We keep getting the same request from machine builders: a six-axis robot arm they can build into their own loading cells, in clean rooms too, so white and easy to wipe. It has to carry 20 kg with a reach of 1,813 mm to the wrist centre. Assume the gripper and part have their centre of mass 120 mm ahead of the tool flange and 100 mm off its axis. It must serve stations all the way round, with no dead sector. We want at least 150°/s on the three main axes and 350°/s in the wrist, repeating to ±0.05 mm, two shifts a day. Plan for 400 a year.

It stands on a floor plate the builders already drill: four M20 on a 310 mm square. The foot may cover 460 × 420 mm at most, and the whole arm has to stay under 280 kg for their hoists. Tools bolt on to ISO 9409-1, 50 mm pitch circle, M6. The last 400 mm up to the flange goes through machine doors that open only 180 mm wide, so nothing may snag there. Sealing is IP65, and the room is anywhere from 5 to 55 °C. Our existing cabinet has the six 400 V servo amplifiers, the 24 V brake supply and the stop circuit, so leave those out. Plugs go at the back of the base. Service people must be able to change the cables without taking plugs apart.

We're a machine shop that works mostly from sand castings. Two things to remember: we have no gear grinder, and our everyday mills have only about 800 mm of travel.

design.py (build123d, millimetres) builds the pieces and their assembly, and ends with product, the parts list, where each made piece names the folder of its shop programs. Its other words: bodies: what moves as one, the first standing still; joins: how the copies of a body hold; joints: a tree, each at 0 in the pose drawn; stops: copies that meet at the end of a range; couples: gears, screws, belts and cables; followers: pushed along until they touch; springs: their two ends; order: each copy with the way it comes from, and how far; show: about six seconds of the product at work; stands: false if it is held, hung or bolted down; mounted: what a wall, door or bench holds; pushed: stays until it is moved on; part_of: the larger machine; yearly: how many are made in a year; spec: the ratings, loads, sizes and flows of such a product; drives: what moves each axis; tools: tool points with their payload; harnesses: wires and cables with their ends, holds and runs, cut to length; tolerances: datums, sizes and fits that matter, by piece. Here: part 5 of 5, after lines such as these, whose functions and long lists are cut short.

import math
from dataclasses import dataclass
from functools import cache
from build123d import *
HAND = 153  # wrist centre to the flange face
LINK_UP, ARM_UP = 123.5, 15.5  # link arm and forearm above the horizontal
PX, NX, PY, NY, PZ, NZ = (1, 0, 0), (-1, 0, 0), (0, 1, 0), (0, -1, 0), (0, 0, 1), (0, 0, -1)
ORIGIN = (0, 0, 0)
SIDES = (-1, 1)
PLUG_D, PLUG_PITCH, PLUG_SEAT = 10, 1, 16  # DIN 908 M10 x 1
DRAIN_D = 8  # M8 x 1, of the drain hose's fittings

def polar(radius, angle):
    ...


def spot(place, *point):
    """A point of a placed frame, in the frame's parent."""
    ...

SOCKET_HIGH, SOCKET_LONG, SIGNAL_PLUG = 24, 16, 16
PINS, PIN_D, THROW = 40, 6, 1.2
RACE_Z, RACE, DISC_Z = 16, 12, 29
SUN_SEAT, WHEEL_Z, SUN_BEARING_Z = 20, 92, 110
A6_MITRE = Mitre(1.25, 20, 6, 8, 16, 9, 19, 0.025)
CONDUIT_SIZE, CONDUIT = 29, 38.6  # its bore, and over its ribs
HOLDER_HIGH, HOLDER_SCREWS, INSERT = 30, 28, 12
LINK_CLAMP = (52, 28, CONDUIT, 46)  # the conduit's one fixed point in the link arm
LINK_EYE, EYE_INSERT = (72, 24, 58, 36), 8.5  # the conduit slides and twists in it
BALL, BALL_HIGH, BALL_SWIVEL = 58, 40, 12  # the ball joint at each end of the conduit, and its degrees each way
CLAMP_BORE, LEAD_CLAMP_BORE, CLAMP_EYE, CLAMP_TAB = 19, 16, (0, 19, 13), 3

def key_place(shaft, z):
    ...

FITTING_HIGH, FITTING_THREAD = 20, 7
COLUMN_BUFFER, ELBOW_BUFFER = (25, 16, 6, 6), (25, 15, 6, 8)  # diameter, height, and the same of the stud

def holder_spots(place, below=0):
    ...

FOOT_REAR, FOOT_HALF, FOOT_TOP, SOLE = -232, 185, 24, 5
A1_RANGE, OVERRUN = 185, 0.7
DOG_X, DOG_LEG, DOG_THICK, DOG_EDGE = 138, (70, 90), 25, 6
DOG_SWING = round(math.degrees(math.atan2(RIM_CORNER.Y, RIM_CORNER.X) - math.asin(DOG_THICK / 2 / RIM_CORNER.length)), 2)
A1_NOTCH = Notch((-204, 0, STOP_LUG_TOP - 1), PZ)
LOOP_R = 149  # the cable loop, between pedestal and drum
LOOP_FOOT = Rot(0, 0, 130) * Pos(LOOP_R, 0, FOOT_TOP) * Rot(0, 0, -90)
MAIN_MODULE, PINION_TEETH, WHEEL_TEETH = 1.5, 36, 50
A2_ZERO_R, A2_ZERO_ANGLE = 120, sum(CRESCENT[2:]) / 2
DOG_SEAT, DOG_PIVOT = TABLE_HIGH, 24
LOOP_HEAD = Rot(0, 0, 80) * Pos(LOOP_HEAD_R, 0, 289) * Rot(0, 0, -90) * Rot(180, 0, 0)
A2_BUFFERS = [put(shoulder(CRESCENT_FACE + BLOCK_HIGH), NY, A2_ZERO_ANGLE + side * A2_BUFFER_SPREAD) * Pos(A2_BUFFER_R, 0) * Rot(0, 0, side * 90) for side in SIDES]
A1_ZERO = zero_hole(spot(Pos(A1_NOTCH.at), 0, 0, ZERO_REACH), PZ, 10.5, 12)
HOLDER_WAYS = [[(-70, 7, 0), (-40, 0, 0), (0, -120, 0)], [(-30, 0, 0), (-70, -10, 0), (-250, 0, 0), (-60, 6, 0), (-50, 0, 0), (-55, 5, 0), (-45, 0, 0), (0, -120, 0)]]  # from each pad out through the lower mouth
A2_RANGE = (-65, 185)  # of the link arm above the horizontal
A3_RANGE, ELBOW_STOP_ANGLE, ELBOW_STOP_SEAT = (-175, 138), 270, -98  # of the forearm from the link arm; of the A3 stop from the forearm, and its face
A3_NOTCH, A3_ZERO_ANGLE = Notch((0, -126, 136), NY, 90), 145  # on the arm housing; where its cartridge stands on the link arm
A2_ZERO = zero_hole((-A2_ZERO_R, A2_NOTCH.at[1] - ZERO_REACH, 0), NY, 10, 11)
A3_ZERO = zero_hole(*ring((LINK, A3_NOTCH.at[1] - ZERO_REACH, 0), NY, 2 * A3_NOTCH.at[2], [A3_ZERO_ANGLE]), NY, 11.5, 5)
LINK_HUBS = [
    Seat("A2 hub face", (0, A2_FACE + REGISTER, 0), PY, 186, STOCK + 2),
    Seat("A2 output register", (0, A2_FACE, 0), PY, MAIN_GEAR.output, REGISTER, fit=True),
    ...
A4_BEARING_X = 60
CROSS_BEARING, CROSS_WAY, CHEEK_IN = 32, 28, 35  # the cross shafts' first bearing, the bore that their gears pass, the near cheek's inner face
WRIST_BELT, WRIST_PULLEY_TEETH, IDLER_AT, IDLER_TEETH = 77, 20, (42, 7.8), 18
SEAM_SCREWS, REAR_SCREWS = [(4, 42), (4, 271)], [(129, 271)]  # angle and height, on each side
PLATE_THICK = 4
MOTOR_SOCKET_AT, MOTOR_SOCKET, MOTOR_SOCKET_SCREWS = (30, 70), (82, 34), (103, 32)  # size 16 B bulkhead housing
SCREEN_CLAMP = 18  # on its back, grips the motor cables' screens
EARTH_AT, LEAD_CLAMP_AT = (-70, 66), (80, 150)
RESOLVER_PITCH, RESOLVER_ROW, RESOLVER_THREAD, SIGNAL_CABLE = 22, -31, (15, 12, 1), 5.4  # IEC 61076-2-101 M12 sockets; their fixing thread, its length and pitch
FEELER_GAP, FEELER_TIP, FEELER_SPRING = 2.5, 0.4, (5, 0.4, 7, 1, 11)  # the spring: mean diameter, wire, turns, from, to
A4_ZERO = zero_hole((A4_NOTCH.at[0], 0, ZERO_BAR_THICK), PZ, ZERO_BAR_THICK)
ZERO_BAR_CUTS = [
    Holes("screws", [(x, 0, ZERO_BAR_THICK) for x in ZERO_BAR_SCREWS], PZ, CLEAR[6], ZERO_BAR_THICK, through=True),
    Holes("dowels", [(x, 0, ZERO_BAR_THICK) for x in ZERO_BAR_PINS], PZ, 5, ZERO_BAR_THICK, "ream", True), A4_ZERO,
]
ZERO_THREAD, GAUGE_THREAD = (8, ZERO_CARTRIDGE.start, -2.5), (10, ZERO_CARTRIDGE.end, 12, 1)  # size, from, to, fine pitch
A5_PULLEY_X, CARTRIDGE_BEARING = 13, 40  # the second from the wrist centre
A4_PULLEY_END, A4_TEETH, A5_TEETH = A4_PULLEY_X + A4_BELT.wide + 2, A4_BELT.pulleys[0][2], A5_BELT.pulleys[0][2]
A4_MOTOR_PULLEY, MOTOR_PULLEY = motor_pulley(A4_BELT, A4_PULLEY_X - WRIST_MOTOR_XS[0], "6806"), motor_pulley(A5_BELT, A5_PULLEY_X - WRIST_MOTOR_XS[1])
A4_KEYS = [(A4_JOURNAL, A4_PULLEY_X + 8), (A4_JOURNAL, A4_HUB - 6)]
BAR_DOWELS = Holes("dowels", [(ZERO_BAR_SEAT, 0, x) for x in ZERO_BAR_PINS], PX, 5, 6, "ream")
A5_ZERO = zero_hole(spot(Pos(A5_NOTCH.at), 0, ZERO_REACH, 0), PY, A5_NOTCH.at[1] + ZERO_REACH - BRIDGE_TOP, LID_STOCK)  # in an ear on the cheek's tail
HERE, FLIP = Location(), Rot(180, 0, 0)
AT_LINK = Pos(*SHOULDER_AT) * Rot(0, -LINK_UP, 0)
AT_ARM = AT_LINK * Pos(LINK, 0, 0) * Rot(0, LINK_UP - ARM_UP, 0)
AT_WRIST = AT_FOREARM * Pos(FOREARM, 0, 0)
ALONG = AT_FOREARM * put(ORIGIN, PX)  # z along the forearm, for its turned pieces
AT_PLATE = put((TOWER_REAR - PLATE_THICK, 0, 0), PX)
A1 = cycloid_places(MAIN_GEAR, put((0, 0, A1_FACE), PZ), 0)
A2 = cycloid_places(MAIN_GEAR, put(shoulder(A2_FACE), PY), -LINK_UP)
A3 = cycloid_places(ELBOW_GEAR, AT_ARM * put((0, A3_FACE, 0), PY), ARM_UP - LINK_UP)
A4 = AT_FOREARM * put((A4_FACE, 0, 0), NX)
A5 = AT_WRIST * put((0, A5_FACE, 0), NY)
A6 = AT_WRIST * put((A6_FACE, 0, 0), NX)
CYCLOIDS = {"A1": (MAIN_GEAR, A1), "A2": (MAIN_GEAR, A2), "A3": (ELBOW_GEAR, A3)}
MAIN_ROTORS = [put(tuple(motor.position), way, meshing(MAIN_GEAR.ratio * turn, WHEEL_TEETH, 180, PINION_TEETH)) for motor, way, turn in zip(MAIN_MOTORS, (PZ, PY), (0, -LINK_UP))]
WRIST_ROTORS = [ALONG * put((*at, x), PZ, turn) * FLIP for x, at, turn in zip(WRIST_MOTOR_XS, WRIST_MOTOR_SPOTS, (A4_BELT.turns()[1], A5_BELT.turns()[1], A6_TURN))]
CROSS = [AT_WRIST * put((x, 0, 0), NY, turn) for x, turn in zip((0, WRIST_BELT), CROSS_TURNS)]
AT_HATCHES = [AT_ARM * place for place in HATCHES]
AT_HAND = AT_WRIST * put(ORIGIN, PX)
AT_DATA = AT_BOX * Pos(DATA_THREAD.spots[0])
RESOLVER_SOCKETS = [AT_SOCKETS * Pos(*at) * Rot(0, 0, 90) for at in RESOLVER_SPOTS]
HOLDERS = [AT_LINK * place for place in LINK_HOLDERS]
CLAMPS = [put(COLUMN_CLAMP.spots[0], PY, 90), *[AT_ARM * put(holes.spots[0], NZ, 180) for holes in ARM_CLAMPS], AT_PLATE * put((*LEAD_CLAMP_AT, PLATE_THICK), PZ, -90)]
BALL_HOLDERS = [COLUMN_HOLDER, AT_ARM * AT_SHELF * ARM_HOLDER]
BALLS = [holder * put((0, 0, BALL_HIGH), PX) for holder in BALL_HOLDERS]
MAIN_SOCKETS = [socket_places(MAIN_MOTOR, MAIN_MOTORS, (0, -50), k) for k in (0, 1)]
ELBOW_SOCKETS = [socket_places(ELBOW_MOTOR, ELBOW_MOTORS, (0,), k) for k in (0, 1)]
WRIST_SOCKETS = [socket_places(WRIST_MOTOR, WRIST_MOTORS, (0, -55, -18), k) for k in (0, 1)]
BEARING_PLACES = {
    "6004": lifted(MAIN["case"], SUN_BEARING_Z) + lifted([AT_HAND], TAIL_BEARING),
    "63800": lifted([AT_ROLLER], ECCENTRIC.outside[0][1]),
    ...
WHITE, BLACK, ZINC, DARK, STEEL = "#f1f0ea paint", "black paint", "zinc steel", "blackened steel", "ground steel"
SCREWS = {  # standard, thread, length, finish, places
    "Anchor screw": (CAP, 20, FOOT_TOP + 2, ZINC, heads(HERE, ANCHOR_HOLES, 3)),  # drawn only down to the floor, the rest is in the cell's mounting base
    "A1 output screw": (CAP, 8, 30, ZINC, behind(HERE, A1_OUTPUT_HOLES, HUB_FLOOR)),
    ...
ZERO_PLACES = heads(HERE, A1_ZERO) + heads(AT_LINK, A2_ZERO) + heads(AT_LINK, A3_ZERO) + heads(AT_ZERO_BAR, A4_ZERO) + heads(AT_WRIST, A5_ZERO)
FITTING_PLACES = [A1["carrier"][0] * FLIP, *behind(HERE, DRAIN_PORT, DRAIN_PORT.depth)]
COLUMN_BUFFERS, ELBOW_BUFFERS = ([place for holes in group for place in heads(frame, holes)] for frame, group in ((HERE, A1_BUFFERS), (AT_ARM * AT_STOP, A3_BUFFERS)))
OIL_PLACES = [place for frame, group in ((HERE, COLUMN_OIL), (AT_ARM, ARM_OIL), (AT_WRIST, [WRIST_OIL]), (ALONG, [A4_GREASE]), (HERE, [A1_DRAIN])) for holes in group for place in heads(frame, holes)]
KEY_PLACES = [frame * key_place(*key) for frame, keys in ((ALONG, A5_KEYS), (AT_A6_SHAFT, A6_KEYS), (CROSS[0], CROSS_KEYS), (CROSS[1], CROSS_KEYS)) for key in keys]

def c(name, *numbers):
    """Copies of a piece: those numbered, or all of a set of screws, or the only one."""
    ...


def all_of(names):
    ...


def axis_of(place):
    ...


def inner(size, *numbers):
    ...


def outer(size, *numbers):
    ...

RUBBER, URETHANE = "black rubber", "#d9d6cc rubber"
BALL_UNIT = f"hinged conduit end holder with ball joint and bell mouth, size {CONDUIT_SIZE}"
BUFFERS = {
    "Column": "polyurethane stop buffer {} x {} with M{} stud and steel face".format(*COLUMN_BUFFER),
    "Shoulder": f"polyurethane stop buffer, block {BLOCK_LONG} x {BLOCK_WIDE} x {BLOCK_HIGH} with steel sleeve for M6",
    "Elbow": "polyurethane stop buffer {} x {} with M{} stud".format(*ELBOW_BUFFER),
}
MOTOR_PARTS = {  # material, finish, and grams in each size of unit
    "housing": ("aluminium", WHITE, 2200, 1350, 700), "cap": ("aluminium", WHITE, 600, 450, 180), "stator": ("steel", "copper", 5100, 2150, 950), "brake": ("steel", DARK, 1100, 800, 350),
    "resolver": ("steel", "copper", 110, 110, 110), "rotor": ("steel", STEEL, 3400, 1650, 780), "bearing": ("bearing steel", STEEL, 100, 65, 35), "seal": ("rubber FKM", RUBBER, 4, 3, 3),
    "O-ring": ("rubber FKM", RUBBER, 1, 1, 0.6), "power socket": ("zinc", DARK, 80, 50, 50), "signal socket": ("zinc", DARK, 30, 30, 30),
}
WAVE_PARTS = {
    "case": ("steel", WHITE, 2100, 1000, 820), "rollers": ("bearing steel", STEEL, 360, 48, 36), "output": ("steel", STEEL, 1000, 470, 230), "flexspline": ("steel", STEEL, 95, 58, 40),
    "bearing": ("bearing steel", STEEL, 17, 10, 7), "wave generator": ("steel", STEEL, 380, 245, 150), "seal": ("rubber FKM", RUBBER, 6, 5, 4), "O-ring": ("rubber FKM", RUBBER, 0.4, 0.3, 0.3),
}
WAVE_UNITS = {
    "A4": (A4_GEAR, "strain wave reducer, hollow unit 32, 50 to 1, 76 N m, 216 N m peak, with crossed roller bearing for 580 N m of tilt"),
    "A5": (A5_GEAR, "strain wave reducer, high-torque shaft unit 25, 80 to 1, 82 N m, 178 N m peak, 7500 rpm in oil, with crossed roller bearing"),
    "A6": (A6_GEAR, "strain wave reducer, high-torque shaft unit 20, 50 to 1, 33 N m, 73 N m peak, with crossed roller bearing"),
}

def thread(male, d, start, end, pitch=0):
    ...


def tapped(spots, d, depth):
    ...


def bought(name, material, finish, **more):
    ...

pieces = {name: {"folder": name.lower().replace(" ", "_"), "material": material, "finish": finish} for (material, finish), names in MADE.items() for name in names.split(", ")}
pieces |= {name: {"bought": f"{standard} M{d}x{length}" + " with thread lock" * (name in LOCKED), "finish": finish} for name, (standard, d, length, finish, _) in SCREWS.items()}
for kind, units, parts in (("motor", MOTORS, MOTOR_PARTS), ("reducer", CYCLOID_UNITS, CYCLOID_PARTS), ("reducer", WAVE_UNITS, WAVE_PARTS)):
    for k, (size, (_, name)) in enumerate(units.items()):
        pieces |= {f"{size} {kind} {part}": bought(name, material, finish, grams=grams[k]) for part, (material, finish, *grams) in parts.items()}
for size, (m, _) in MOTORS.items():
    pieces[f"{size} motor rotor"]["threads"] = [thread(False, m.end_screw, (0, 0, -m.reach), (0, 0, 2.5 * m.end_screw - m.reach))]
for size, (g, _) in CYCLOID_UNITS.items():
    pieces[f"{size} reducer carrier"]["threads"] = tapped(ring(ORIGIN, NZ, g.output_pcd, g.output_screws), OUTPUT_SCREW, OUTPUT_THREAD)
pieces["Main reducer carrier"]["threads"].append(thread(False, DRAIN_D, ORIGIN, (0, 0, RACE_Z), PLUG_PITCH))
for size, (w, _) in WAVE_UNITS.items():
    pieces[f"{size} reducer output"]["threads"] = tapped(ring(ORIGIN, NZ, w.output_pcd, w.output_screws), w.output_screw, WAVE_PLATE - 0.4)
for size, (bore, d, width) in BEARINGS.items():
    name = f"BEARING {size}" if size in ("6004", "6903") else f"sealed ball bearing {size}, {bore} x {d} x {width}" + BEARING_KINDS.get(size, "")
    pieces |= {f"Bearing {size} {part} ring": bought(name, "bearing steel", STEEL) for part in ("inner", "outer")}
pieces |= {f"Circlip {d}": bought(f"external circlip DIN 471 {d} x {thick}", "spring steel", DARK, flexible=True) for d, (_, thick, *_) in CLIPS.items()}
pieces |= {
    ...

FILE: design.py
    "Conduit eye": bought(f"hinged conduit guide ring, bore {LINK_EYE[2]}", "PA6", "black plastic", threads=tapped(holder_spots(HERE), 6, EYE_INSERT)),
    "Conduit end holder": bought(BALL_UNIT, "PA6", "black plastic", threads=tapped(holder_spots(HERE), 6, INSERT)),
    "Conduit ball": bought(BALL_UNIT, "PA6", "black plastic"),
    "Cable clamp": bought("rubber-lined cable clamp, 19 x 12", "steel", ZINC),
    "Lead clamp": bought("rubber-lined cable clamp, 16 x 12", "steel", ZINC),
    **{
        f"{name} buffer": bought(BUFFERS[name], "rubber", URETHANE, grams=grams, threads=[thread(True, stud, ORIGIN, (0, 0, -long))])
        for name, (_, _, stud, long), grams in (("Column", COLUMN_BUFFER, 21), ("Elbow", ELBOW_BUFFER, 18))
    },
    "Column buffer face": bought(BUFFERS["Column"], "steel", ZINC, grams=15),
    "Shoulder buffer": bought(BUFFERS["Shoulder"], "rubber", URETHANE, grams=43),
    "Shoulder buffer sleeve": bought(BUFFERS["Shoulder"], "steel", ZINC, grams=11),
    "Feeler spring": bought("compression spring 0.4 x 5.4, free length 14", "stainless spring steel", "stainless steel"),
    "Feeler clip": {"bought": "DIN6799 2.3", "flexible": True},
    "Hose fitting": bought("push-in fitting M8 x 1 taper for 8 mm hose, FKM seal", "brass", "nickel", threads=[thread(True, DRAIN_D, ORIGIN, (0, 0, -FITTING_THREAD), PLUG_PITCH)]),
    "Carrier plug": bought("taper screw plug DIN 906 M8 x 1 with sealant", "steel", ZINC, threads=[thread(True, DRAIN_D, ORIGIN, (0, 0, -8), PLUG_PITCH)]),
    "Oil plug": bought("screw plug DIN 908 M10 x 1 with seal", "steel", ZINC, threads=[thread(True, PLUG_D, ORIGIN, (0, 0, -8), PLUG_PITCH)]),
}


def holes_thread(holes):
    return [thread(False, holes.d, at, Vector(at) - Vector(holes.way) * holes.depth) for at in holes.spots]


for name, group in {"Column": [A1_ZERO], "Link arm": [A2_ZERO, A3_ZERO], "Zeroing bar": [A4_ZERO], "Swivel cheek": [A5_ZERO]}.items():
    pieces[name]["threads"] = [t for holes in group for t in holes_thread(holes)]
pieces["Zeroing cartridge"]["threads"] = [thread(True, ZERO_THREAD[0], *[(0, 0, z) for z in ZERO_THREAD[1:]])]


def motor_case(size, k):
    return [f"{size} motor {part}-{k}" for part in MOTOR_PARTS if part not in ("rotor", "bearing")] + c(f"{size} motor bearing", 2 * k - 1, 2 * k)


def cycloid_case(size, k):
    return [f"{size} reducer {part}-{k}" for part in ("case", "seal", "O-ring")] + c(f"{size} reducer bearing", 2 * k - 1, 2 * k)


def wave_case(axis):
    return [f"{axis} reducer {part}-1" for part in ("case", "rollers", "bearing", "seal", "O-ring")]


def wave_output(axis):
    return [f"{axis} reducer {part}-1" for part in ("output", "flexspline")]


def cross_shaft(k):
    return [f"{name}-{k}" for name in ("Cross shaft", "Mitre shim", "Wrist pulley", "Pulley flange", "Pulley screw")] + c("A6 mitre gear", k + 1) + c("Circlip 8", k + 1) + c("Wrist key", 2 * k + 2, 2 * k + 3) + inner("7903", 2 * k - 1, 2 * k)


def cartridge(*numbers):
    return c("Zeroing cartridge", *numbers) + c("Feeler spring", *numbers)


bodies = {
    "base": ["Base-1"],

    "column": all_of("Column, Column bracket, Slot cover, Slot cover screw, Cable hood, Hood screw, Buffer screw, A1 case screw, A2 case screw, Main motor screw, Loop head screw") + motor_case("Main", 1) + motor_case("Main", 2) + cycloid_case("Main", 1) + cycloid_case("Main", 2)
    + outer("6004", 1, 2) + outer("6908") + c("Shoulder buffer sleeve", 1, 2) + c("Loop holder", 2) + c("Conduit end holder", 1) + c("Ball holder screw", 1, 2) + c("Bracket screw", 1, 2, 3) + c("Shoulder buffer", 1, 2) + c("Cable clamp", 1) + c("Clamp screw", 1) + c("Oil plug", 1, 2, 3) + cartridge(1),
    "stop dog": all_of("Stop dog, Dog pin"),
    "column ball": c("Conduit ball", 1),
    "arm ball": c("Conduit ball", 2),
    "link arm": all_of("Link arm, A2 output screw, A3 output screw, Link holder screw, Elbow reducer carrier") + c("Main reducer carrier", 2) + all_of("Conduit holder, Conduit eye, Carrier plug") + cartridge(2, 3),
    "arm": all_of("Arm housing, Arm bracket, Motor plate, A4 housing, Belt cover screw, A4 belt, A5 belt, A3 case screw, Elbow motor screw, Motor plate screw, Wrist motor screw, A4 housing screw, A4 case screw") + c("Belt cover", 1, 2) + c("Belt cover gasket", 1, 2)
    + motor_case("Elbow", 1) + motor_case("Wrist", 1) + motor_case("Wrist", 2) + motor_case("Wrist", 3) + cycloid_case("Elbow", 1) + wave_case("A4") + outer("6806", 1, 3) + c("Wrist motor washer", *range(1, 13))
    + c("Conduit end holder", 2) + c("Ball holder screw", 3, 4) + c("Bracket screw", 4, 5) + c("Cable clamp", 2, 3) + c("Clamp screw", 2, 3) + c("Oil plug", 4, 5, 7) + c("Dowel", 1, 2, 5, 6, 8)
    + all_of("Elbow stop, Stop screw, Zeroing bar, Zeroing bar screw") + c("Elbow buffer", 1, 2) + cartridge(4) + c("Pocket washer", *range(1, 13)) + all_of("A4 quill, Quill O-ring, Quill screw"),
    "forearm": all_of("Forearm tube, Wrist housing, Pinion cartridge, Cartridge O-ring, A4 output screw, Collar screw, Cartridge screw, A5 case screw") + wave_output("A4") + wave_case("A5")
    + outer("6903", 1, 2) + outer("7903", 1, 2) + outer("6004", 3) + outer("6804") + inner("6808") + c("Wrist seal", 1, 2) + c("Cartridge circlip") + c("Bore circlip", 1, 2) + c("Oil plug", 6) + c("Pocket washer", *range(13, 25)) + c("Dowel", 9),
    "swivel": all_of("Swivel housing, Swivel cheek, Wrist cover, Cover gasket, A6 belt, Roller eccentric, Roller washer, Roller screw, A5 output screw, Cheek screw, Cover screw, A6 case screw") + wave_output("A5") + wave_case("A6")
    + outer("7903", 3, 4) + outer("6808") + inner("63800") + c("Cover spacer", 1, 2) + c("Bore circlip", 3) + c("Dowel", 3, 4) + cartridge(5),
    "flange": all_of("Tool flange, A6 output screw") + wave_output("A6") + c("Dowel", 7),
    **{f"A{k} rotor": [f"Main motor rotor-{k}", f"A{k} pinion-1", f"Main pinion washer-{k}", f"Main pinion screw-{k}", *rings] for k, rings in ((1, inner("6908")), (2, []))},
    **{f"A{k} sun": [f"Main reducer sun-{k}", f"Centre wheel-{k}", *inner("6004", k)] for k in (1, 2)},
    "A3 sun": all_of("Elbow motor rotor, Elbow reducer sun"),
    "A4 rotor": ["Wrist motor rotor-1", "A4 motor pulley-1", "Wrist pinion washer-1", "Wrist pinion screw-1", *inner("6806", 3)],
    "A4 shaft": all_of("A4 shaft, A4 shaft pulley, Circlip 30, A4 reducer wave generator") + c("A4 key", 1, 2) + inner("6806", 1, 2),
    "A5 rotor": ["Wrist motor rotor-2", "Motor pulley-1", "Wrist pinion washer-2", "Wrist pinion screw-2"],
    "A5 shaft": all_of("A5 shaft, A5 pinion shaft, Shaft pulley, Mitre spacer, A5 mitre gear, Circlip 17, Circlip 20, A6 shaft seal, Needle bearing, Spiral bore ring") + c("Wrist key", 1, 2)
    + outer("6806", 2) + inner("6804") + inner("6004", 3) + inner("6903", 1, 2) + outer("6700", 1, 2) + outer("MR128"),
    "A5 input": ["A5 reducer wave generator-1", "A5 mitre gear-2", "Circlip 17-2"],
    "A6 shaft": all_of("A6 shaft, A6 pinion shaft, A6 coupling, A6 mitre gear") + c("Wrist motor rotor", 3) + c("Circlip 8", 1, 5) + c("Spiral ring", 1, 2) + c("Wrist key", 3) + inner("6700", 1, 2) + inner("MR128"),
    "first cross shaft": cross_shaft(1),
    "second cross shaft": cross_shaft(2),
    "tension roller": c("Idler pulley") + outer("63800"),
    "A6 input": ["A6 reducer wave generator-1", "A6 mitre gear-4", "Circlip 8-4"],
}


def hinge(name, on_body, place, moves=None, **more):
    return {"name": name, "type": "hinge", "on": on_body, "moves": moves or name, "at": list(place.position), "axis": axis_of(place), **more}


def couple(follows, drive, ratio, follower, driver, **more):
    return {"follows": follows, "drive": drive, "ratio": ratio, "between": [follower, driver], **more}


joints = [
    hinge("A1", "base", A1["case"][0], "column", range=[-A1_RANGE, A1_RANGE]),
    hinge("A2", "column", A2["case"][0], "link arm", range=[LINK_UP - end for end in A2_RANGE[::-1]]),
    hinge("A3", "link arm", A3["case"][0], "arm", range=[ARM_UP - LINK_UP - end for end in A3_RANGE[::-1]]),
    hinge("A4", "arm", A4 * FLIP, "forearm", range=[-350, 350]),
    hinge("A5", "forearm", A5 * FLIP, "swivel", range=[-130, 130]),
    hinge("A6", "swivel", A6 * FLIP, "flange", range=[-350, 350]),
    hinge("stop dog", "column", Pos(DOG_X, 0, DOG_SEAT), range=[-DOG_SWING, DOG_SWING]),
    *[hinge(f"{body} ball", body, place, range=[-BALL_SWIVEL, BALL_SWIVEL], slack=True) | {"type": "ball"} for body, place in zip(("column", "arm"), BALLS)],
    *[hinge(f"A{k} rotor", "column", rotor) for k, rotor in enumerate(MAIN_ROTORS, 1)],
    hinge("A4 rotor", "arm", WRIST_ROTORS[0] * FLIP),
    hinge("A4 shaft", "arm", ALONG * Pos(0, 0, A4_BEARING_X)),
    hinge("A5 rotor", "arm", WRIST_ROTORS[1] * FLIP),
    hinge("A5 shaft", "forearm", AT_HAND * Pos(0, 0, -CARTRIDGE_BEARING)),
    hinge("A5 input", "forearm", A5 * FLIP),
    hinge("A6 shaft", "forearm", AT_HAND * Pos(0, 0, -A6_MITRE.back)),
    hinge("first cross shaft", "forearm", CROSS[0] * Pos(0, 0, CROSS_BEARING + 7)),
    hinge("second cross shaft", "swivel", CROSS[1] * Pos(0, 0, CROSS_BEARING + 7)),
    hinge("tension roller", "swivel", BEARING_PLACES["63800"][0]),
    hinge("A6 input", "swivel", A6 * FLIP),
]
couples = [
    *[couple(f"A{k} rotor", f"A{k} sun", -WHEEL_TEETH / PINION_TEETH, f"A{k} pinion-1", f"Centre wheel-{k}") for k in (1, 2)],
    *[couple(shaft, axis, -WAVE_UNITS[axis][0].ratio, f"{axis} reducer wave generator-1", f"{axis} reducer flexspline-1", unit=True) for axis, shaft in (("A4", "A4 shaft"), ("A5", "A5 input"), ("A6", "A6 input"))],
    couple("A4 rotor", "A4 shaft", A4_TEETH / A4_MOTOR_PULLEY.teeth, "A4 motor pulley-1", "A4 shaft pulley-1", belt="A4 belt-1"),
    couple("A5 shaft", "A5 input", 1, "A5 mitre gear-1", "A5 mitre gear-2"),
    couple("A5 rotor", "A5 shaft", 1, "Motor pulley-1", "Shaft pulley-1", belt="A5 belt-1"),
    couple("second cross shaft", "A6 input", -1, "A6 mitre gear-3", "A6 mitre gear-4"),
    couple("first cross shaft", "second cross shaft", 1, "Wrist pulley-1", "Wrist pulley-2", belt="A6 belt-1"),
    couple("tension roller", "second cross shaft", WRIST_PULLEY_TEETH / IDLER_TEETH, "Idler pulley-1", "Wrist pulley-2", belt="A6 belt-1"),
    couple("A6 shaft", "first cross shaft", 1, "A6 mitre gear-1", "A6 mitre gear-2"),
]
# The cycloidal reducers: the body of the case, the body of the carrier, and which way the carrier turns in its case.
for axis, size, k, case, carrier, way in (("A1", "Main", 1, "column", "base", -1), ("A2", "Main", 2, "column", "link arm", 1), ("A3", "Elbow", 1, "arm", "link arm", -1)):
    g, places = CYCLOIDS[axis]
    cranks, discs = c(f"{size} reducer crank", 3 * k - 2, 3 * k - 1, 3 * k), c(f"{size} reducer disc", 2 * k - 1, 2 * k)
    joints.append(hinge(f"{axis} sun", case, places["sun"][0] * Pos(0, 0, SUN_BEARING_Z)))
    couples.append(couple(f"{axis} sun", axis, way * g.ratio, f"{size} reducer sun-{k}", f"{size} reducer carrier-{k}", unit=True))
    for n, (crank, place) in enumerate(zip(cranks, places["crank"]), 1):
        bodies[f"{axis} crank {n}"] = [crank]
        joints.append(hinge(f"{axis} crank {n}", carrier, place * Pos(0, 0, DISC_Z)))
        couples.append(couple(f"{axis} crank {n}", f"{axis} sun", -PINS / g.ratio, crank, f"{size} reducer sun-{k}", unit=True))
    for n, (disc, place) in enumerate(zip(discs, places["disc"]), 1):
        bodies[f"{axis} disc {n}"] = [disc]
        joints.append(hinge(f"{axis} disc {n}", f"{axis} crank 1", place * Pos(g.crank_r * (3 - 2 * n), 0, g.disc / 2)))
        couples.append(couple(f"{axis} disc {n}", f"{axis} crank 1", -1, disc, cranks[0], unit=True))

# The feelers: the body that holds each, the piece that has its notch, and the angle of the axis at which they meet.
ZERO_POINTS = [
    ("column", "Base-1", 0), ("link arm", "Column-1", LINK_UP + 180 - A2_ZERO_ANGLE), ("link arm", "Arm housing-1", ARM_UP - LINK_UP + 90 - A3_ZERO_ANGLE),
    ("arm", "Forearm tube-1", 0), ("swivel", "Wrist housing-1", 0),
]
FEELER_STROKE = round(FEELER_GAP + A1_NOTCH.depth - FEELER_TIP / 2 * math.tan(math.radians(30)), 2)
stops, springs = [{"joint": "stop dog", "at": side * DOG_SWING, "between": ["Stop dog-1", "Column-1"]} for side in SIDES], []
for k, ((body, notched, angle), place) in enumerate(zip(ZERO_POINTS, ZERO_PLACES), 1):
    name = f"A{k} feeler"
    bodies[name] = c("Feeler", k) + c("Feeler clip", k)
    joints.append(hinge(name, body, place * FLIP, range=[0, FEELER_STROKE]) | {"type": "slide"} | ({"after": {f"A{k}": angle}} if angle else {}))
    stops += [{"joint": name, "at": 0, "between": [f"Feeler clip-{k}", f"Zeroing cartridge-{k}"]}, {"joint": name, "at": FEELER_STROKE, "between": [f"Feeler-{k}", notched]}]
    springs.append({"copy": f"Feeler spring-{k}", "from": [body, list(spot(place, 0, 0, FEELER_SPRING[3]))], "to": [name, list(spot(place, 0, 0, FEELER_SPRING[4]))]})

FORWARD = axis_of(ALONG)
BACKWARD = [-v for v in FORWARD]


def step(copies, way, travel):
    return {"put": copies if isinstance(copies, list) else all_of(copies), "from": list(way), "travel": travel}


def group(name, steps, way, travel):
    return [{"group": name, "steps": steps}, step([f"@{name}"], way, travel)]


def screw_in(name, *numbers, travel=0):
    _, _, length, _, places = SCREWS[name]
    return step(c(name, *numbers), axis_of(places[numbers[0] - 1 if numbers else 0]), travel or length + 250)


def pocket_screws(name, first_washer):
    """Each three are laid into their pocket from the side, then tightened with an offset torque wrench."""
    return [
        {"put": c(piece, *range(first + 3 * k, first + 3 * k + 3)), "path": [list(Vector(BACKWARD) * back), list(Plane(ALONG * Rot(0, 0, 45 + 90 * k)).x_dir * 60)]}
        for piece, first, back in (("Pocket washer", first_washer, 5), (name, 1, SCREWS[name][2] + 1)) for k in range(4)
    ]


def key_in(k):
    return step(c("Wrist key", k), axis_of(KEY_PLACES[k - 1]), 30)


def hidden_key(copy, place, way):
    return {"put": [copy], "path": [list(Plane(place).z_dir * 4), list(Vector(way) * 120)]}


def bearing_in(size, k, way, travel=60):
    return step(inner(size, k) + outer(size, k), way, travel)


def motor_unit(size, k):
    """The wrist motors' O-rings lie in the motor plate."""
    return [copy for copy in motor_case(size, k) if "Wrist motor O-ring" not in copy] + c(f"{size} motor rotor", k)


def cycloid_unit(size, k):
    return cycloid_case(size, k) + c(f"{size} reducer carrier", k) + c(f"{size} reducer sun", k) + c(f"{size} reducer crank", 3 * k - 2, 3 * k - 1, 3 * k) + c(f"{size} reducer disc", 2 * k - 1, 2 * k)


def wave_unit(axis):
    return [f"{axis} reducer {part}-1" for part in WAVE_PARTS]


def motor_screws(size, k, way):
    four = range(4 * k - 3, 4 * k + 1)
    if size == "Main":
        return [screw_in("Main motor screw", *four)]
    return [step(c("Wrist motor washer", *four), way, 200), screw_in("Quill screw") if k == 1 else screw_in("Wrist motor screw", *[n - 4 for n in four])]


def geared_motor(size, k, wheel, way, bearing=(), more=()):
    tip = [-v for v in way]
    wheel_on = group(wheel, [{"put": c(wheel)}, bearing_in(*bearing, way, 80)], tip, 60) if bearing else [step(wheel, tip, 60)]
    steps = [{"put": motor_unit(size, k)}, *wheel_on, step(c(f"{size} pinion washer", k), tip, 70), screw_in(f"{size} pinion screw", k), *more]
    return [*group(f"{size} motor {k}", steps, way, 120), *motor_screws(size, k, way)]


def main_reducer(k, way):
    steps = [{"put": cycloid_unit("Main", k)}, step(c("Centre wheel", k), [-v for v in way], 50), bearing_in("6004", k, [-v for v in way], 30)]
    return [*group(f"A{k} reducer", steps, way, 150), screw_in(f"A{k} case screw")]


def cross_shaft_steps(k):
    """The first shaft passes a seal, and takes its gear from inside."""
    steps = [{"put": c("Cross shaft", k)}, step(c("Mitre shim", k), NY, 50), bearing_in("7903", 2 * k - 1, NY), bearing_in("7903", 2 * k, NY), key_in(2 * k + 2), key_in(2 * k + 3)]
    gear, clip = [step(c("A6 mitre gear", k + 1), PY, 70), step(c("Circlip 8", k + 1), PY, 60)], step(c("Bore circlip", k + 1), NY, 40)
    if k == 1:
        return [step(c("Wrist seal", 2), NY, 40), *group("cross shaft 1", steps, NY, 90), clip, *gear]
    return [*group("cross shaft 2", steps + gear, NY, 90), clip]


def bracket_steps(k, bracket, way):
    up = axis_of(BALL_HOLDERS[k - 1])
    return group(bracket, [{"put": c(bracket)}, step(c("Conduit end holder", k) + c("Conduit ball", k), up, 90), screw_in("Ball holder screw", 2 * k - 1, 2 * k)], way, 120)


def buffers_in(names, places):
    return [step([f"{name}-{k}" for name in names.split(", ")], axis_of(place), 40) for k, place in enumerate(places, 1)]


def hatch_steps(k, way):
    return [step(c("Belt cover gasket", k), way, 40), step(c("Belt cover", k), way, 40), screw_in("Belt cover screw", *range(4 * k - 3, 4 * k + 1))]


def zeroing_steps(k, place):
    out = axis_of(place)
    steps = [{"put": c("Zeroing cartridge", k)}, step(c("Feeler spring", k), out, 20), step(c("Feeler", k), out, 40), step(c("Feeler clip", k), Plane(place).x_dir, 10)]
    return group(f"zeroing cartridge {k}", steps, out, 45)


column_steps = [
    {"put": c("Column")}, step("Stop dog", PX, 150), step("Dog pin", NZ, 60), step(c("Loop holder", 2), NZ, 40), screw_in("Loop head screw"),
    *main_reducer(1, NZ), *main_reducer(2, NY), step("Carrier plug", NY, 20), *buffers_in("Shoulder buffer, Shoulder buffer sleeve", A2_BUFFERS), screw_in("Buffer screw"),
]
shaft_steps = [
    {"put": c("A5 shaft")}, bearing_in("6700", 1, BACKWARD, 170), bearing_in("6700", 2, FORWARD, 170), key_in(1),
    *group("A5 pulley", [{"put": c("Shaft pulley")}, bearing_in("6806", 2, FORWARD)], BACKWARD, 40),
]
arm_steps = [
    {"put": c("Arm housing")}, step(cycloid_unit("Elbow", 1), NY, 160), screw_in("A3 case screw"),
    *group("elbow stop", [{"put": c("Elbow stop")}, *buffers_in("Elbow buffer", ELBOW_BUFFERS)], NY, 40), screw_in("Stop screw"),
    bearing_in("6806", 1, BACKWARD, 120),
    step(c("Dowel", 8), FORWARD, 20), *group("A4 housing", [{"put": c("A4 housing")}, step(c("Dowel", 5, 6), PY, 20)], FORWARD, 120), *pocket_screws("A4 housing screw", 1),
    *group("A4 reducer", [{"put": c("A4 shaft")}, step(c("A4 key", 2), PY, 20), step(wave_unit("A4"), FORWARD, 60)], FORWARD, 400), screw_in("A4 case screw"),
    hidden_key("A4 key-1", ALONG * key_place(*A4_KEYS[0]), BACKWARD), step("A4 shaft pulley", BACKWARD, 120), step("Circlip 30", BACKWARD, 120), step("A4 belt", BACKWARD, 120),
    *group("A5 shaft", shaft_steps, BACKWARD, 730), bearing_in("6804", 1, FORWARD, 280), step("Circlip 20", FORWARD, 280),
    step("Forearm tube", FORWARD, 280), screw_in("A4 output screw", travel=300),
]
rod_steps = [{"put": c("A6 pinion shaft")}, step(c("Spiral ring", 2), BACKWARD, 40), bearing_in("MR128", 1, BACKWARD), step("Spiral ring", BACKWARD, 40)]
cartridge_steps = [
    {"put": c("Pinion cartridge")}, step("Wrist seal", BACKWARD, 120), bearing_in("6903", 1, FORWARD), bearing_in("6903", 2, FORWARD), step("Bore circlip", FORWARD, 20),
    bearing_in("6004", 3, BACKWARD), step("Cartridge circlip", BACKWARD, 20), step("Cartridge O-ring", FORWARD, 40), step("A5 pinion shaft", BACKWARD, 160),
    step("Mitre spacer", FORWARD, 40), key_in(2), step("A5 mitre gear", FORWARD, 30), step("Circlip 17", FORWARD, 20), step("A6 shaft seal", FORWARD, 40), step("Needle bearing", FORWARD, 40),
    *group("A6 pinion shaft", rod_steps, BACKWARD, 200), step("Spiral bore ring", BACKWARD, 40),
    step(c("Circlip 8", 5), FORWARD, 30), hidden_key("Wrist key-3", KEY_PLACES[2], FORWARD), step("A6 mitre gear", FORWARD, 30), step("Circlip 8", FORWARD, 20),
]
swivel_steps = [
    {"put": c("Swivel housing")}, *cross_shaft_steps(2),
    *group("A6 reducer", [{"put": wave_unit("A6")}, step(c("A6 mitre gear", 4), BACKWARD, 30), step(c("Circlip 8", 4), BACKWARD, 20)], FORWARD, 60),
    screw_in("A6 case screw"), *group("tool flange", [{"put": c("Tool flange")}, step(c("Dowel", 7), BACKWARD, 20)], FORWARD, 20), screw_in("A6 output screw"), step(c("Dowel", 3, 4), PY, 20),
]
wrist_steps = [
    {"put": c("Wrist housing")}, *cross_shaft_steps(1), *group("cartridge", cartridge_steps, BACKWARD, 170), screw_in("Cartridge screw"),
    *group("A5 reducer", [{"put": wave_unit("A5")}, step(c("A5 mitre gear", 2), NY, 30), step(c("Circlip 17", 2), NY, 20)], PY, 70), screw_in("A5 case screw"),
    bearing_in("6808", 1, NY), *group("swivel", swivel_steps, NY, 130), step("Swivel cheek", PY, 50), screw_in("A5 output screw"), screw_in("Cheek screw"),
    step(c("Wrist pulley", 1, 2), NY, 40), step("A6 belt", NY, 30), step(c("Pulley flange", 1, 2), NY, 20), screw_in("Pulley screw"),
    *group("tension roller", [{"put": c("Idler pulley")}, bearing_in("63800", 1, NY), step("Roller eccentric", PY, 30)], NY, 30), step("Roller washer", NY, 20), screw_in("Roller screw"),
    step("Cover gasket", NY, 20), step(c("Cover spacer", 1, 2), NY, 20), step("Wrist cover", NY, 20), screw_in("Cover screw"),
]
board_steps = [{"put": c("Resolver board")}, step(c("Resolver socket", *range(1, 7)), PX, 20)]
box_steps = [
    {"put": c("Socket plate")}, step(c("Standoff", 1, 2, 3, 4), NX, 20), *group("resolver board", board_steps, NX, 30), step(c("Socket nut", *range(1, 7)), PX, 20),
    step("Memory board", NX, 30), screw_in("Board screw"), step("Box gasket", NX, 30), *group("box", [{"put": c("Converter box")}, step("Data connector", NX, 30)], NX, 40), screw_in("Box screw"),
]
plate_steps = [
    {"put": c("Connector plate")}, step("Motor connector", NX, 30), screw_in("Connector screw"), screw_in("Earth stud"), step("Earth nut", PX, 30), step("Lead clamp", PX, 30), screw_in("Clamp screw", 4),
]
# Arm housing, motor plate, A4 housing, forearm tube and wrist housing meet on flange sealant. A1 to A3 and the wrist's head run in oil; A4, A6 and the splines are greased; the belts run dry
order = [
    {"put": c("Base")}, {"put": c("Cable guide"), "from": list(PZ), "travel": 280}, step("Loop holder", PZ, 280), screw_in("Guide screw"), screw_in("Loop foot screw"),
    *buffers_in("Column buffer, Column buffer face", COLUMN_BUFFERS),
    *group("column", column_steps, PZ, 120), screw_in("A1 output screw"), step("Hose fitting", NZ, 280), {"put": c("Hose fitting", 2), "path": [[-30, 0, 0], [0, 0, -40]]},
    *bracket_steps(1, "Column bracket", NY), screw_in("Bracket screw", 1, 2, 3),
    *[step(c("Oil plug", k), axis_of(OIL_PLACES[k - 1]), 60) for k in (1, 2, 3)],
    *geared_motor("Main", 1, "A1 pinion", PZ, ("6908", 1)), *geared_motor("Main", 2, "A2 pinion", PY),
    *group("link arm", [{"put": c("Link arm")}, *[{"put": c(name), "path": [list(Vector(spot(AT_LINK, *move)) - AT_LINK.position) for move in way]} for name, way in zip(("Conduit eye", "Conduit holder"), HOLDER_WAYS[::-1])], screw_in("Link holder screw")], NY, 60),
    screw_in("A2 output screw"), *group("arm", arm_steps, PY, 60), screw_in("A3 output screw"),
    step(c("Dowel", 9), FORWARD, 20), *group("wrist", wrist_steps, FORWARD, 60), *pocket_screws("Collar screw", 13),
    step("A6 shaft", BACKWARD, 700), step("A5 belt", BACKWARD, 120),
    step(c("Dowel", 1, 2), BACKWARD, 30), step("Motor plate", BACKWARD, 100), screw_in("Motor plate screw"), step(c("Wrist motor O-ring", 1, 2, 3), BACKWARD, 20),
    *geared_motor("Wrist", 1, "A4 motor pulley", BACKWARD, ("6806", 3), [step("Quill O-ring", FORWARD, 90), step("A4 quill", FORWARD, 90)]), *geared_motor("Wrist", 2, "Motor pulley", BACKWARD),
    *group("Wrist motor 3", [{"put": motor_unit("Wrist", 3)}, step("A6 coupling", FORWARD, 40)], BACKWARD, 220), *motor_screws("Wrist", 3, BACKWARD),
    *[way_in for k, place in enumerate(AT_HATCHES, 1) for way_in in hatch_steps(k, axis_of(place))],
    *bracket_steps(2, "Arm bracket", NY), screw_in("Bracket screw", 4, 5),
    *[way_in for k, place in enumerate(CLAMPS[:3], 1) for way_in in (step(c("Cable clamp", k), axis_of(place), 200), screw_in("Clamp screw", k))],
    step(motor_unit("Elbow", 1), PY, 160), screw_in("Elbow motor screw"),
    *[step(c("Oil plug", k), axis_of(OIL_PLACES[k - 1]), 200) for k in (4, 5, 6, 7, 8)],
    step("Zeroing bar", PY, 80), screw_in("Zeroing bar screw"),
    *[way_in for k, place in enumerate(ZERO_PLACES, 1) for way_in in zeroing_steps(k, place)],
    *group("connector plate", plate_steps, NX, 80), screw_in("Plate screw"), *group("converter", box_steps, NX, 40), screw_in("Socket plate screw"),
    step("Slot cover", PZ, 60), screw_in("Slot cover screw"), {"put": c("Cable hood"), "path": [[0, 0, 10], [-100, 0, 0]]}, screw_in("Hood screw"),
    *group("right shell", [{"put": c("Right drum shell")}, step("Seam strip", NX, 30), screw_in("Seam screw", 1, 3)], NY, 200), screw_in("Drum screw", 1, 2),
    {"put": c("Rear strip"), "turn": {"at": list(ORIGIN), "axis": list(PZ), "angle": -90}, "from": list(PY), "travel": 200}, screw_in("Seam screw", 5),
    step("Left drum shell", PY, 200), screw_in("Drum screw", 3, 4), screw_in("Seam screw", 2), screw_in("Seam screw", 6),
    {"put": c("Seam screw", 4), "path": [[*polar(12, SEAM_SCREWS[1][0]), 0], [100, 100, 0]]},  # behind the stop dog, which swings aside for the driver
    *[{"put": c(name, *numbers), "path": [[0, 0, 70], [0, side * 120, 0]]} for name in ("Anchor washer", "Anchor screw") for side, numbers in zip(SIDES, ((1, 3), (2, 4)))],
]


# ---------------------------------------------------------------- wiring
# The six servo amplifiers, the brake supply and the two-channel stop circuit stand in the cabinet; a stop cuts the drives, and the brakes fall in.
# Rails: 3 x 400 V from each amplifier and 24 V 4 A for the brakes, through the motor connector; 24 V 0.4 A through the data connector,
#        from which the resolver board makes 12 V 0.6 A (excitation), 5 V 15 mA (input amplifiers) and 3.3 V 0.15 A (controller, memory).
# A1, A2: amplifiers 1 and 2, 7 A (20 A peak), brake 0.8 A, by 6 x 1.5 mm2; resolver and thermistor to J1 and J2 by 8 x 0.14 mm2
# A3: amplifier 3, 3.5 A (9 A peak), brake 0.6 A, by 6 x 0.75 mm2; resolver and thermistor to J3
# A4 to A6: amplifiers 4 to 6, 1.6 A (4 A peak), brake 0.4 A, by 6 x 0.5 mm2; resolver and thermistor to J4 to J6
DATA_NETS, MEMORY_NETS = ["+24V", "BUS_A", "GND", "BUS_B"], ["+3V3", "SCL", "SDA", "GND"]
POWER_CORES = {"U": "black", "V": "brown", "PE": "green-yellow", "BRAKE+": "red", "BRAKE-": "blue", "W": "grey"}
SIGNAL_COLOURS = ["white", "brown", "green", "yellow", "grey", "pink", "blue", "red"]  # DIN 47100 pairs
FEEDS = [("Main", MAIN_SOCKETS, k, "M23 6", 1.5, 10, 7, 0.8) for k in (1, 2)] + [("Elbow", ELBOW_SOCKETS, 1, "M17 6", 0.75, 8.1, 3.5, 0.6)] + [("Wrist", WRIST_SOCKETS, k, "M17 6", 0.5, 7.2, 1.6, 0.4) for k in (1, 2, 3)]


def resolver_nets(axis):
    return ["EXC_P", "EXC_N", f"SIN{axis}_HI", f"SIN{axis}_LO", f"COS{axis}_HI", f"COS{axis}_LO", f"TEMP{axis}", "GND"]


def led(frame, *points):
    return [list(spot(frame, *point)) for point in points]


def heading(place):
    return [round(v, 6) for v in Plane(place).x_dir]


def hold(copy, place, *eye):
    return {"by": copy, "at": list(spot(place, *eye)), "along": heading(place)}


def breakout(frame, at, along):
    return {"at": list(spot(frame, *at)), "along": list((Vector(spot(frame, *along)) - frame.position).normalized())}


def covered(cover, *via):
    return {"via": list(via), "cover": cover}


ends = {
    "X30": {"on": "Connector plate-1", "drawn": "Motor connector-1", "by": "heavy-duty 37", "amps": 16, "at": list(spot(AT_PLATE, *MOTOR_SOCKET_AT, SCREEN_CLAMP)), "out": list(PX), "row": list(PY)},
    "earth": {"on": "Earth stud-1", "by": "ring M6", "at": list(spot(AT_PLATE, *EARTH_AT, PLATE_THICK)), "out": list(PY), "row": list(PX)},
}
motor_cables = []
for axis, (size, sockets, k, plug, section, d, amps, brake) in enumerate(FEEDS, 1):
    for end, kind, by, place in ((f"XM{axis}", "power", plug, sockets[0][k - 1]), (f"XP{axis}", "signal", "M12 8", sockets[1][k - 1])):
        ends[end] = {"on": f"{size} motor {kind} socket-{k}", "by": by, "at": list(spot(place, SOCKET_LONG, 0, SOCKET_HIGH)), "out": heading(place), "keyed": "axis tag and lead length"}
    ends[f"X{axis}"] = {"on": f"Resolver socket-{axis}", "by": "M12 8", "at": list(spot(RESOLVER_SOCKETS[axis - 1], 0, 0, RESOLVER_THREAD[1])), "out": list(PX), "exit": list(PZ), "keyed": "axis tag and lead length"}
    power = [[net if net == "PE" else f"A{axis} {net}", str(6 * axis - 6 + pin), str(pin), colour, 0 if net == "PE" else brake if "BRAKE" in net else amps] for pin, (net, colour) in enumerate(POWER_CORES.items(), 1)]
    signal = [[net, str(pin), str(pin), colour, 0.05] for pin, (net, colour) in enumerate(zip(resolver_nets(axis), SIGNAL_COLOURS), 1)]
    motor_cables += [
        {"kind": f"6x{section} screened robot cable 600 V", "d": d, "from": "X30", "to": f"XM{axis}", "cores": power},
        {"kind": "8x0.14 screened robot cable, twisted pairs", "d": SIGNAL_CABLE, "from": f"X{axis}", "to": f"XP{axis}", "cores": signal},
    ]

LOOP_LOW, LOOP_HIGH, LOOP_BEND = FOOT_TOP + HOLDER_HIGH, LOOP_HEAD.position.Z - HOLDER_HIGH, -45  # the rolling loop in the drum
loop_radius = (LOOP_HIGH - LOOP_LOW) / 2
loop = [(a, LOOP_LOW) for a in range(100, LOOP_BEND, -30)]
loop += [(LOOP_BEND - math.degrees(u / LOOP_R), LOOP_LOW + loop_radius + v) for u, v in (polar(loop_radius, a) for a in range(-90, 91, 30))]
loop += [(a, LOOP_HIGH) for a in range(LOOP_BEND + 30, 60, 30)]
holds = {
    "resolvers": hold("Lead clamp-1", CLAMPS[3], *CLAMP_EYE),
    "foot": hold("Loop holder-1", LOOP_FOOT, 0, 0, HOLDER_HIGH),
    "head": hold("Loop holder-2", LOOP_HEAD, 0, 0, HOLDER_HIGH),
    "pedestal": hold("Cable clamp-1", CLAMPS[0], *CLAMP_EYE),
    "column": hold("Conduit ball-1", BALL_HOLDERS[0], 0, 0, BALL_HIGH),
    "link": hold("Conduit holder-1", HOLDERS[0], 0, 0, LINK_CLAMP[3]),
    "arm": hold("Conduit ball-2", BALL_HOLDERS[1], 0, 0, BALL_HIGH),
    "elbow": breakout(AT_ARM, (150, 46, 10), (-0.95, 0.1, -0.3)),
    "beam": hold("Cable clamp-2", CLAMPS[1], *CLAMP_EYE),
    "tail": hold("Cable clamp-3", CLAMPS[2], *CLAMP_EYE),
}
runs = [
    ["X30", 125, "earth"],
    covered("ties", "X30", 155, "foot"),
    *[[f"X{axis}", length, *led(CLAMPS[3], (-32, 4, 14)), "resolvers"] for axis, length in enumerate((250, 225, 200, 175, 150, 125), 1)],
    covered("ties", "resolvers", 165, [-202, 97, 105], [-155, 88, 68], "foot"),
    covered("braid", "foot", 980, *[[*polar(LOOP_R - 12, a), z] for a, z in loop], "head"),
    covered("braid", "head", 232, [-60, 134, 288], [-100, 90, 342], "pedestal"),
    ["pedestal", 184, "XM1"], ["pedestal", 189, "XP1"],
    ["pedestal", 309, [-80, 90, 480], "XM2"], ["pedestal", 279, [-80, 100, 500], "XP2"],
    covered("sleeve", "head", 515, [-60, 138, 272], [-110, 100, 318], [-142, 45, 350], [-142, -30, 356], [-110, -74, 376], [-60, -84, 390], "column"),
    covered(f"conduit {CONDUIT_SIZE}", "column", 620, [-23, -210, 356], [14, -272, 342], [74, -310, 357], [131, -313, 402], [160, -283, 462], [155, -241, 521], [127, -206, 576], "link"),
    covered(f"conduit {CONDUIT_SIZE}", "link", 1115, *led(AT_LINK, (390, -182, 3), (600, -182, 5), (670, -193, 3), (730, -227, -10), (770, -275, -45), (785, -318, -100), (776, -333, -168), (752, -308, -230), (730, -250, -264), (727, -180, -262)), "arm"),
    covered("sleeve", "arm", 210, *led(AT_ARM, (182, -42, 72), (194, 4, 58), (188, 36, 28)), "elbow"),
    ["elbow", 113, "XM3"], ["elbow", 120, "XP3"],
    covered("sleeve", "elbow", 125, "beam", 68, "tail"),
    *[["tail", length, end] for end, length in (("XM4", 120), ("XP4", 140), ("XM5", 165), ("XP5", 200), ("XM6", 115), ("XP6", 145))],
]
harnesses = [
    {"name": "Cable set", "after": "@connector plate", "ends": ends, "holds": holds, "runs": runs, "cables": motor_cables, "wires": [["PE", "X30.37", "earth.1", "4 mm2 green-yellow"]]},
    {
        "name": "Data lead", "after": "Box gasket-1",
        "ends": {
            "X31": {"on": "Converter box-1", "drawn": "Data connector-1", "by": "M12 4", "at": list(spot(AT_DATA, 0, 0, 10)), "out": list(PX)},
            "X7": {"board": "Resolver board-1", "ref": "J7"},
        },
        "runs": [covered("twisted", "X7", 90, "X31")],
        "wires": [[net, f"X31.{pin}", f"X7.{pin}", f"AWG24 {colour}", 0.4] for pin, (net, colour) in enumerate(zip(DATA_NETS, ("brown", "white", "blue", "black")), 1)],
    },
    {
        "name": "Memory lead", "after": "Box gasket-1",
        "ends": {"X8": {"board": "Resolver board-1", "ref": "J8"}, "X9": {"board": "Memory board-1", "ref": "J1"}},
        "runs": [covered("twisted", "X8", 55, "X9")],
        "wires": [[net, f"X8.{pin}", f"X9.{pin}", f"AWG26 {colour}", 0.02] for pin, (net, colour) in enumerate(zip(MEMORY_NETS, ("red", "yellow", "green", "black")), 1)],
    },
    {
        "name": "Drain hose", "after": "Hose fitting-2",
        "ends": {end: {"on": f"Hose fitting-{k}", "by": "fitting", "at": list(spot(place, 0, 0, FITTING_HIGH)), "out": axis_of(place)} for k, (end, place) in enumerate(zip(("reducer", "outlet"), FITTING_PLACES), 1)},
        "runs": [["reducer", 260, "outlet"]],
        "cables": [{"kind": "PU hose 8x6", "d": 8, "from": "reducer", "to": "outlet"}],
    },
]
product = {
    "name": "Six-axis industrial robot arm, 20 kg, 1813 mm reach",
    "yearly": 400,
    "pieces": pieces,
    "bodies": bodies,

    "joins": [
        *[[race, seat, "press"] for seat, races in {
            "Main reducer sun-1": inner("6004", 1), "Main reducer sun-2": inner("6004", 2),
            "Arm housing-1": outer("6806") + c("Dowel", 1, 2, 8), "Shaft pulley-1": outer("6806", 2) + c("A5 shaft"),
            "A5 pinion shaft-1": outer("MR128") + c("Needle bearing"), "Idler pulley-1": outer("63800"),
            "Wrist housing-1": inner("6808"), "Swivel housing-1": outer("6808") + c("Dowel", 3, 4),
            "A4 reducer wave generator-1": c("A4 shaft"), "A4 housing-1": c("Dowel", 5, 6), "Tool flange-1": c("Dowel", 7),
            "Forearm tube-1": c("Dowel", 9), "Stop dog-1": c("Dog pin"), "A1 pinion-1": inner("6908"), "A4 motor pulley-1": inner("6806", 3),
        }.items() for race in races],  # the dowels are m6 in H7 holes, drawn at their nominal size
        [*outer("6804"), "A4 reducer output-1", "glue"],  # retaining compound, as a press would bear on the flexspline
        *[[race, "A5 shaft-1", "glue"] for race in outer("6700", 1, 2)],  # retaining compound, as a press that held these thin rings would take up their clearance
        ["A6 coupling-1", "Wrist motor rotor-3", "glue"],  # keyed, and set with retaining compound, as a press would bear on the motor's bearings
        *[[socket, "Resolver board-1", "solder"] for socket in c("Resolver socket", *range(1, 7))],
    ],
    "joints": joints,
    "couples": couples,
    "followers": [{"joint": "stop dog", "between": ["Stop dog-1", *c("Column buffer face", 1, 2)], "pushed": True}],
    "stops": stops,
    "springs": springs,
    "drives": [
        {"joint": joint, "by": [f"{size} motor stator-{k}", f"{size} motor rotor-{k}"], "rated": rated, "peak": peak, "speed": speed, "brake": True, **more}
        for joint, size, k, rated, peak, speed, more in (
            ("A1", "Main", 1, 1050, 2200, 200, {}), ("A2", "Main", 2, 1100, 2600, 175, {}), ("A3", "Elbow", 1, 450, 1000, 190, {}),
            ("A4", "Wrist", 1, 76, 150, 430, {}), ("A5", "Wrist", 2, 76, 150, 430, {"with": "A4"}), ("A6", "Wrist", 3, 33, 70, 630, {"with": "A4"}),  # A6 turns with A5 too
        )
    ],
    "tools": [{"on": "Tool flange-1", "at": list(spot(AT_WRIST, HAND, 0, 0)), "payload_kg": 20}],
    "harnesses": harnesses,
    "order": order,
    "show": [
        {"move": {"A1": -55, "A2": 62, "A3": -18, "A5": 60}, "seconds": 1.4},
        {"move": {"A2": 74, "A3": -16, "A5": 47, "A6": 90}, "seconds": 0.7},
        {"move": {"A1": 10, "A2": 30, "A3": -30, "A4": 180, "A5": 0, "A6": -90}, "seconds": 1.4},
        {"move": {"A1": 60, "A2": 72, "A3": -20, "A5": -75, "A6": -270}, "seconds": 1.3},
        {"move": {"A1": 0, "A2": 0, "A3": 0, "A4": 0, "A5": 0, "A6": 0}, "seconds": 1.6},
    ],
    "tolerances": {
        "Link arm": {"features": [feature for s in LINK_HUBS if s.fit for feature in (
            {"at": list(Vector(s.at) + (0, s.height / 2, 0)), "d": s.d, "size": "H7", "position": 0.05}, {"at": list(Vector(s.at) + (s.d / 2 - 3, 0, 0)), "place": 0.03},
        )]},
        **{
            name: {"features": [{"at": list(place.position), "d": holes.d, "size": "H7", "position": 0.02} for place in holes.places(-3)]}
            for name, holes in (("Zeroing bar", ZERO_BAR_CUTS[1]), ("A4 housing", BAR_DOWELS))
        },
    },
    "stands": False,
    "mounted": ["Base-1"],
    "part_of": "robot cell",
    # IP65 holds for motors, gear rooms, arm, wrist and the boards' room; the cable drum and the hollow link arm are open
    "spec": {"grams": 250000, "ip": 65, "celsius": [5, 55], "mates": [["Tool flange-1", "PCD 50"]]},
}
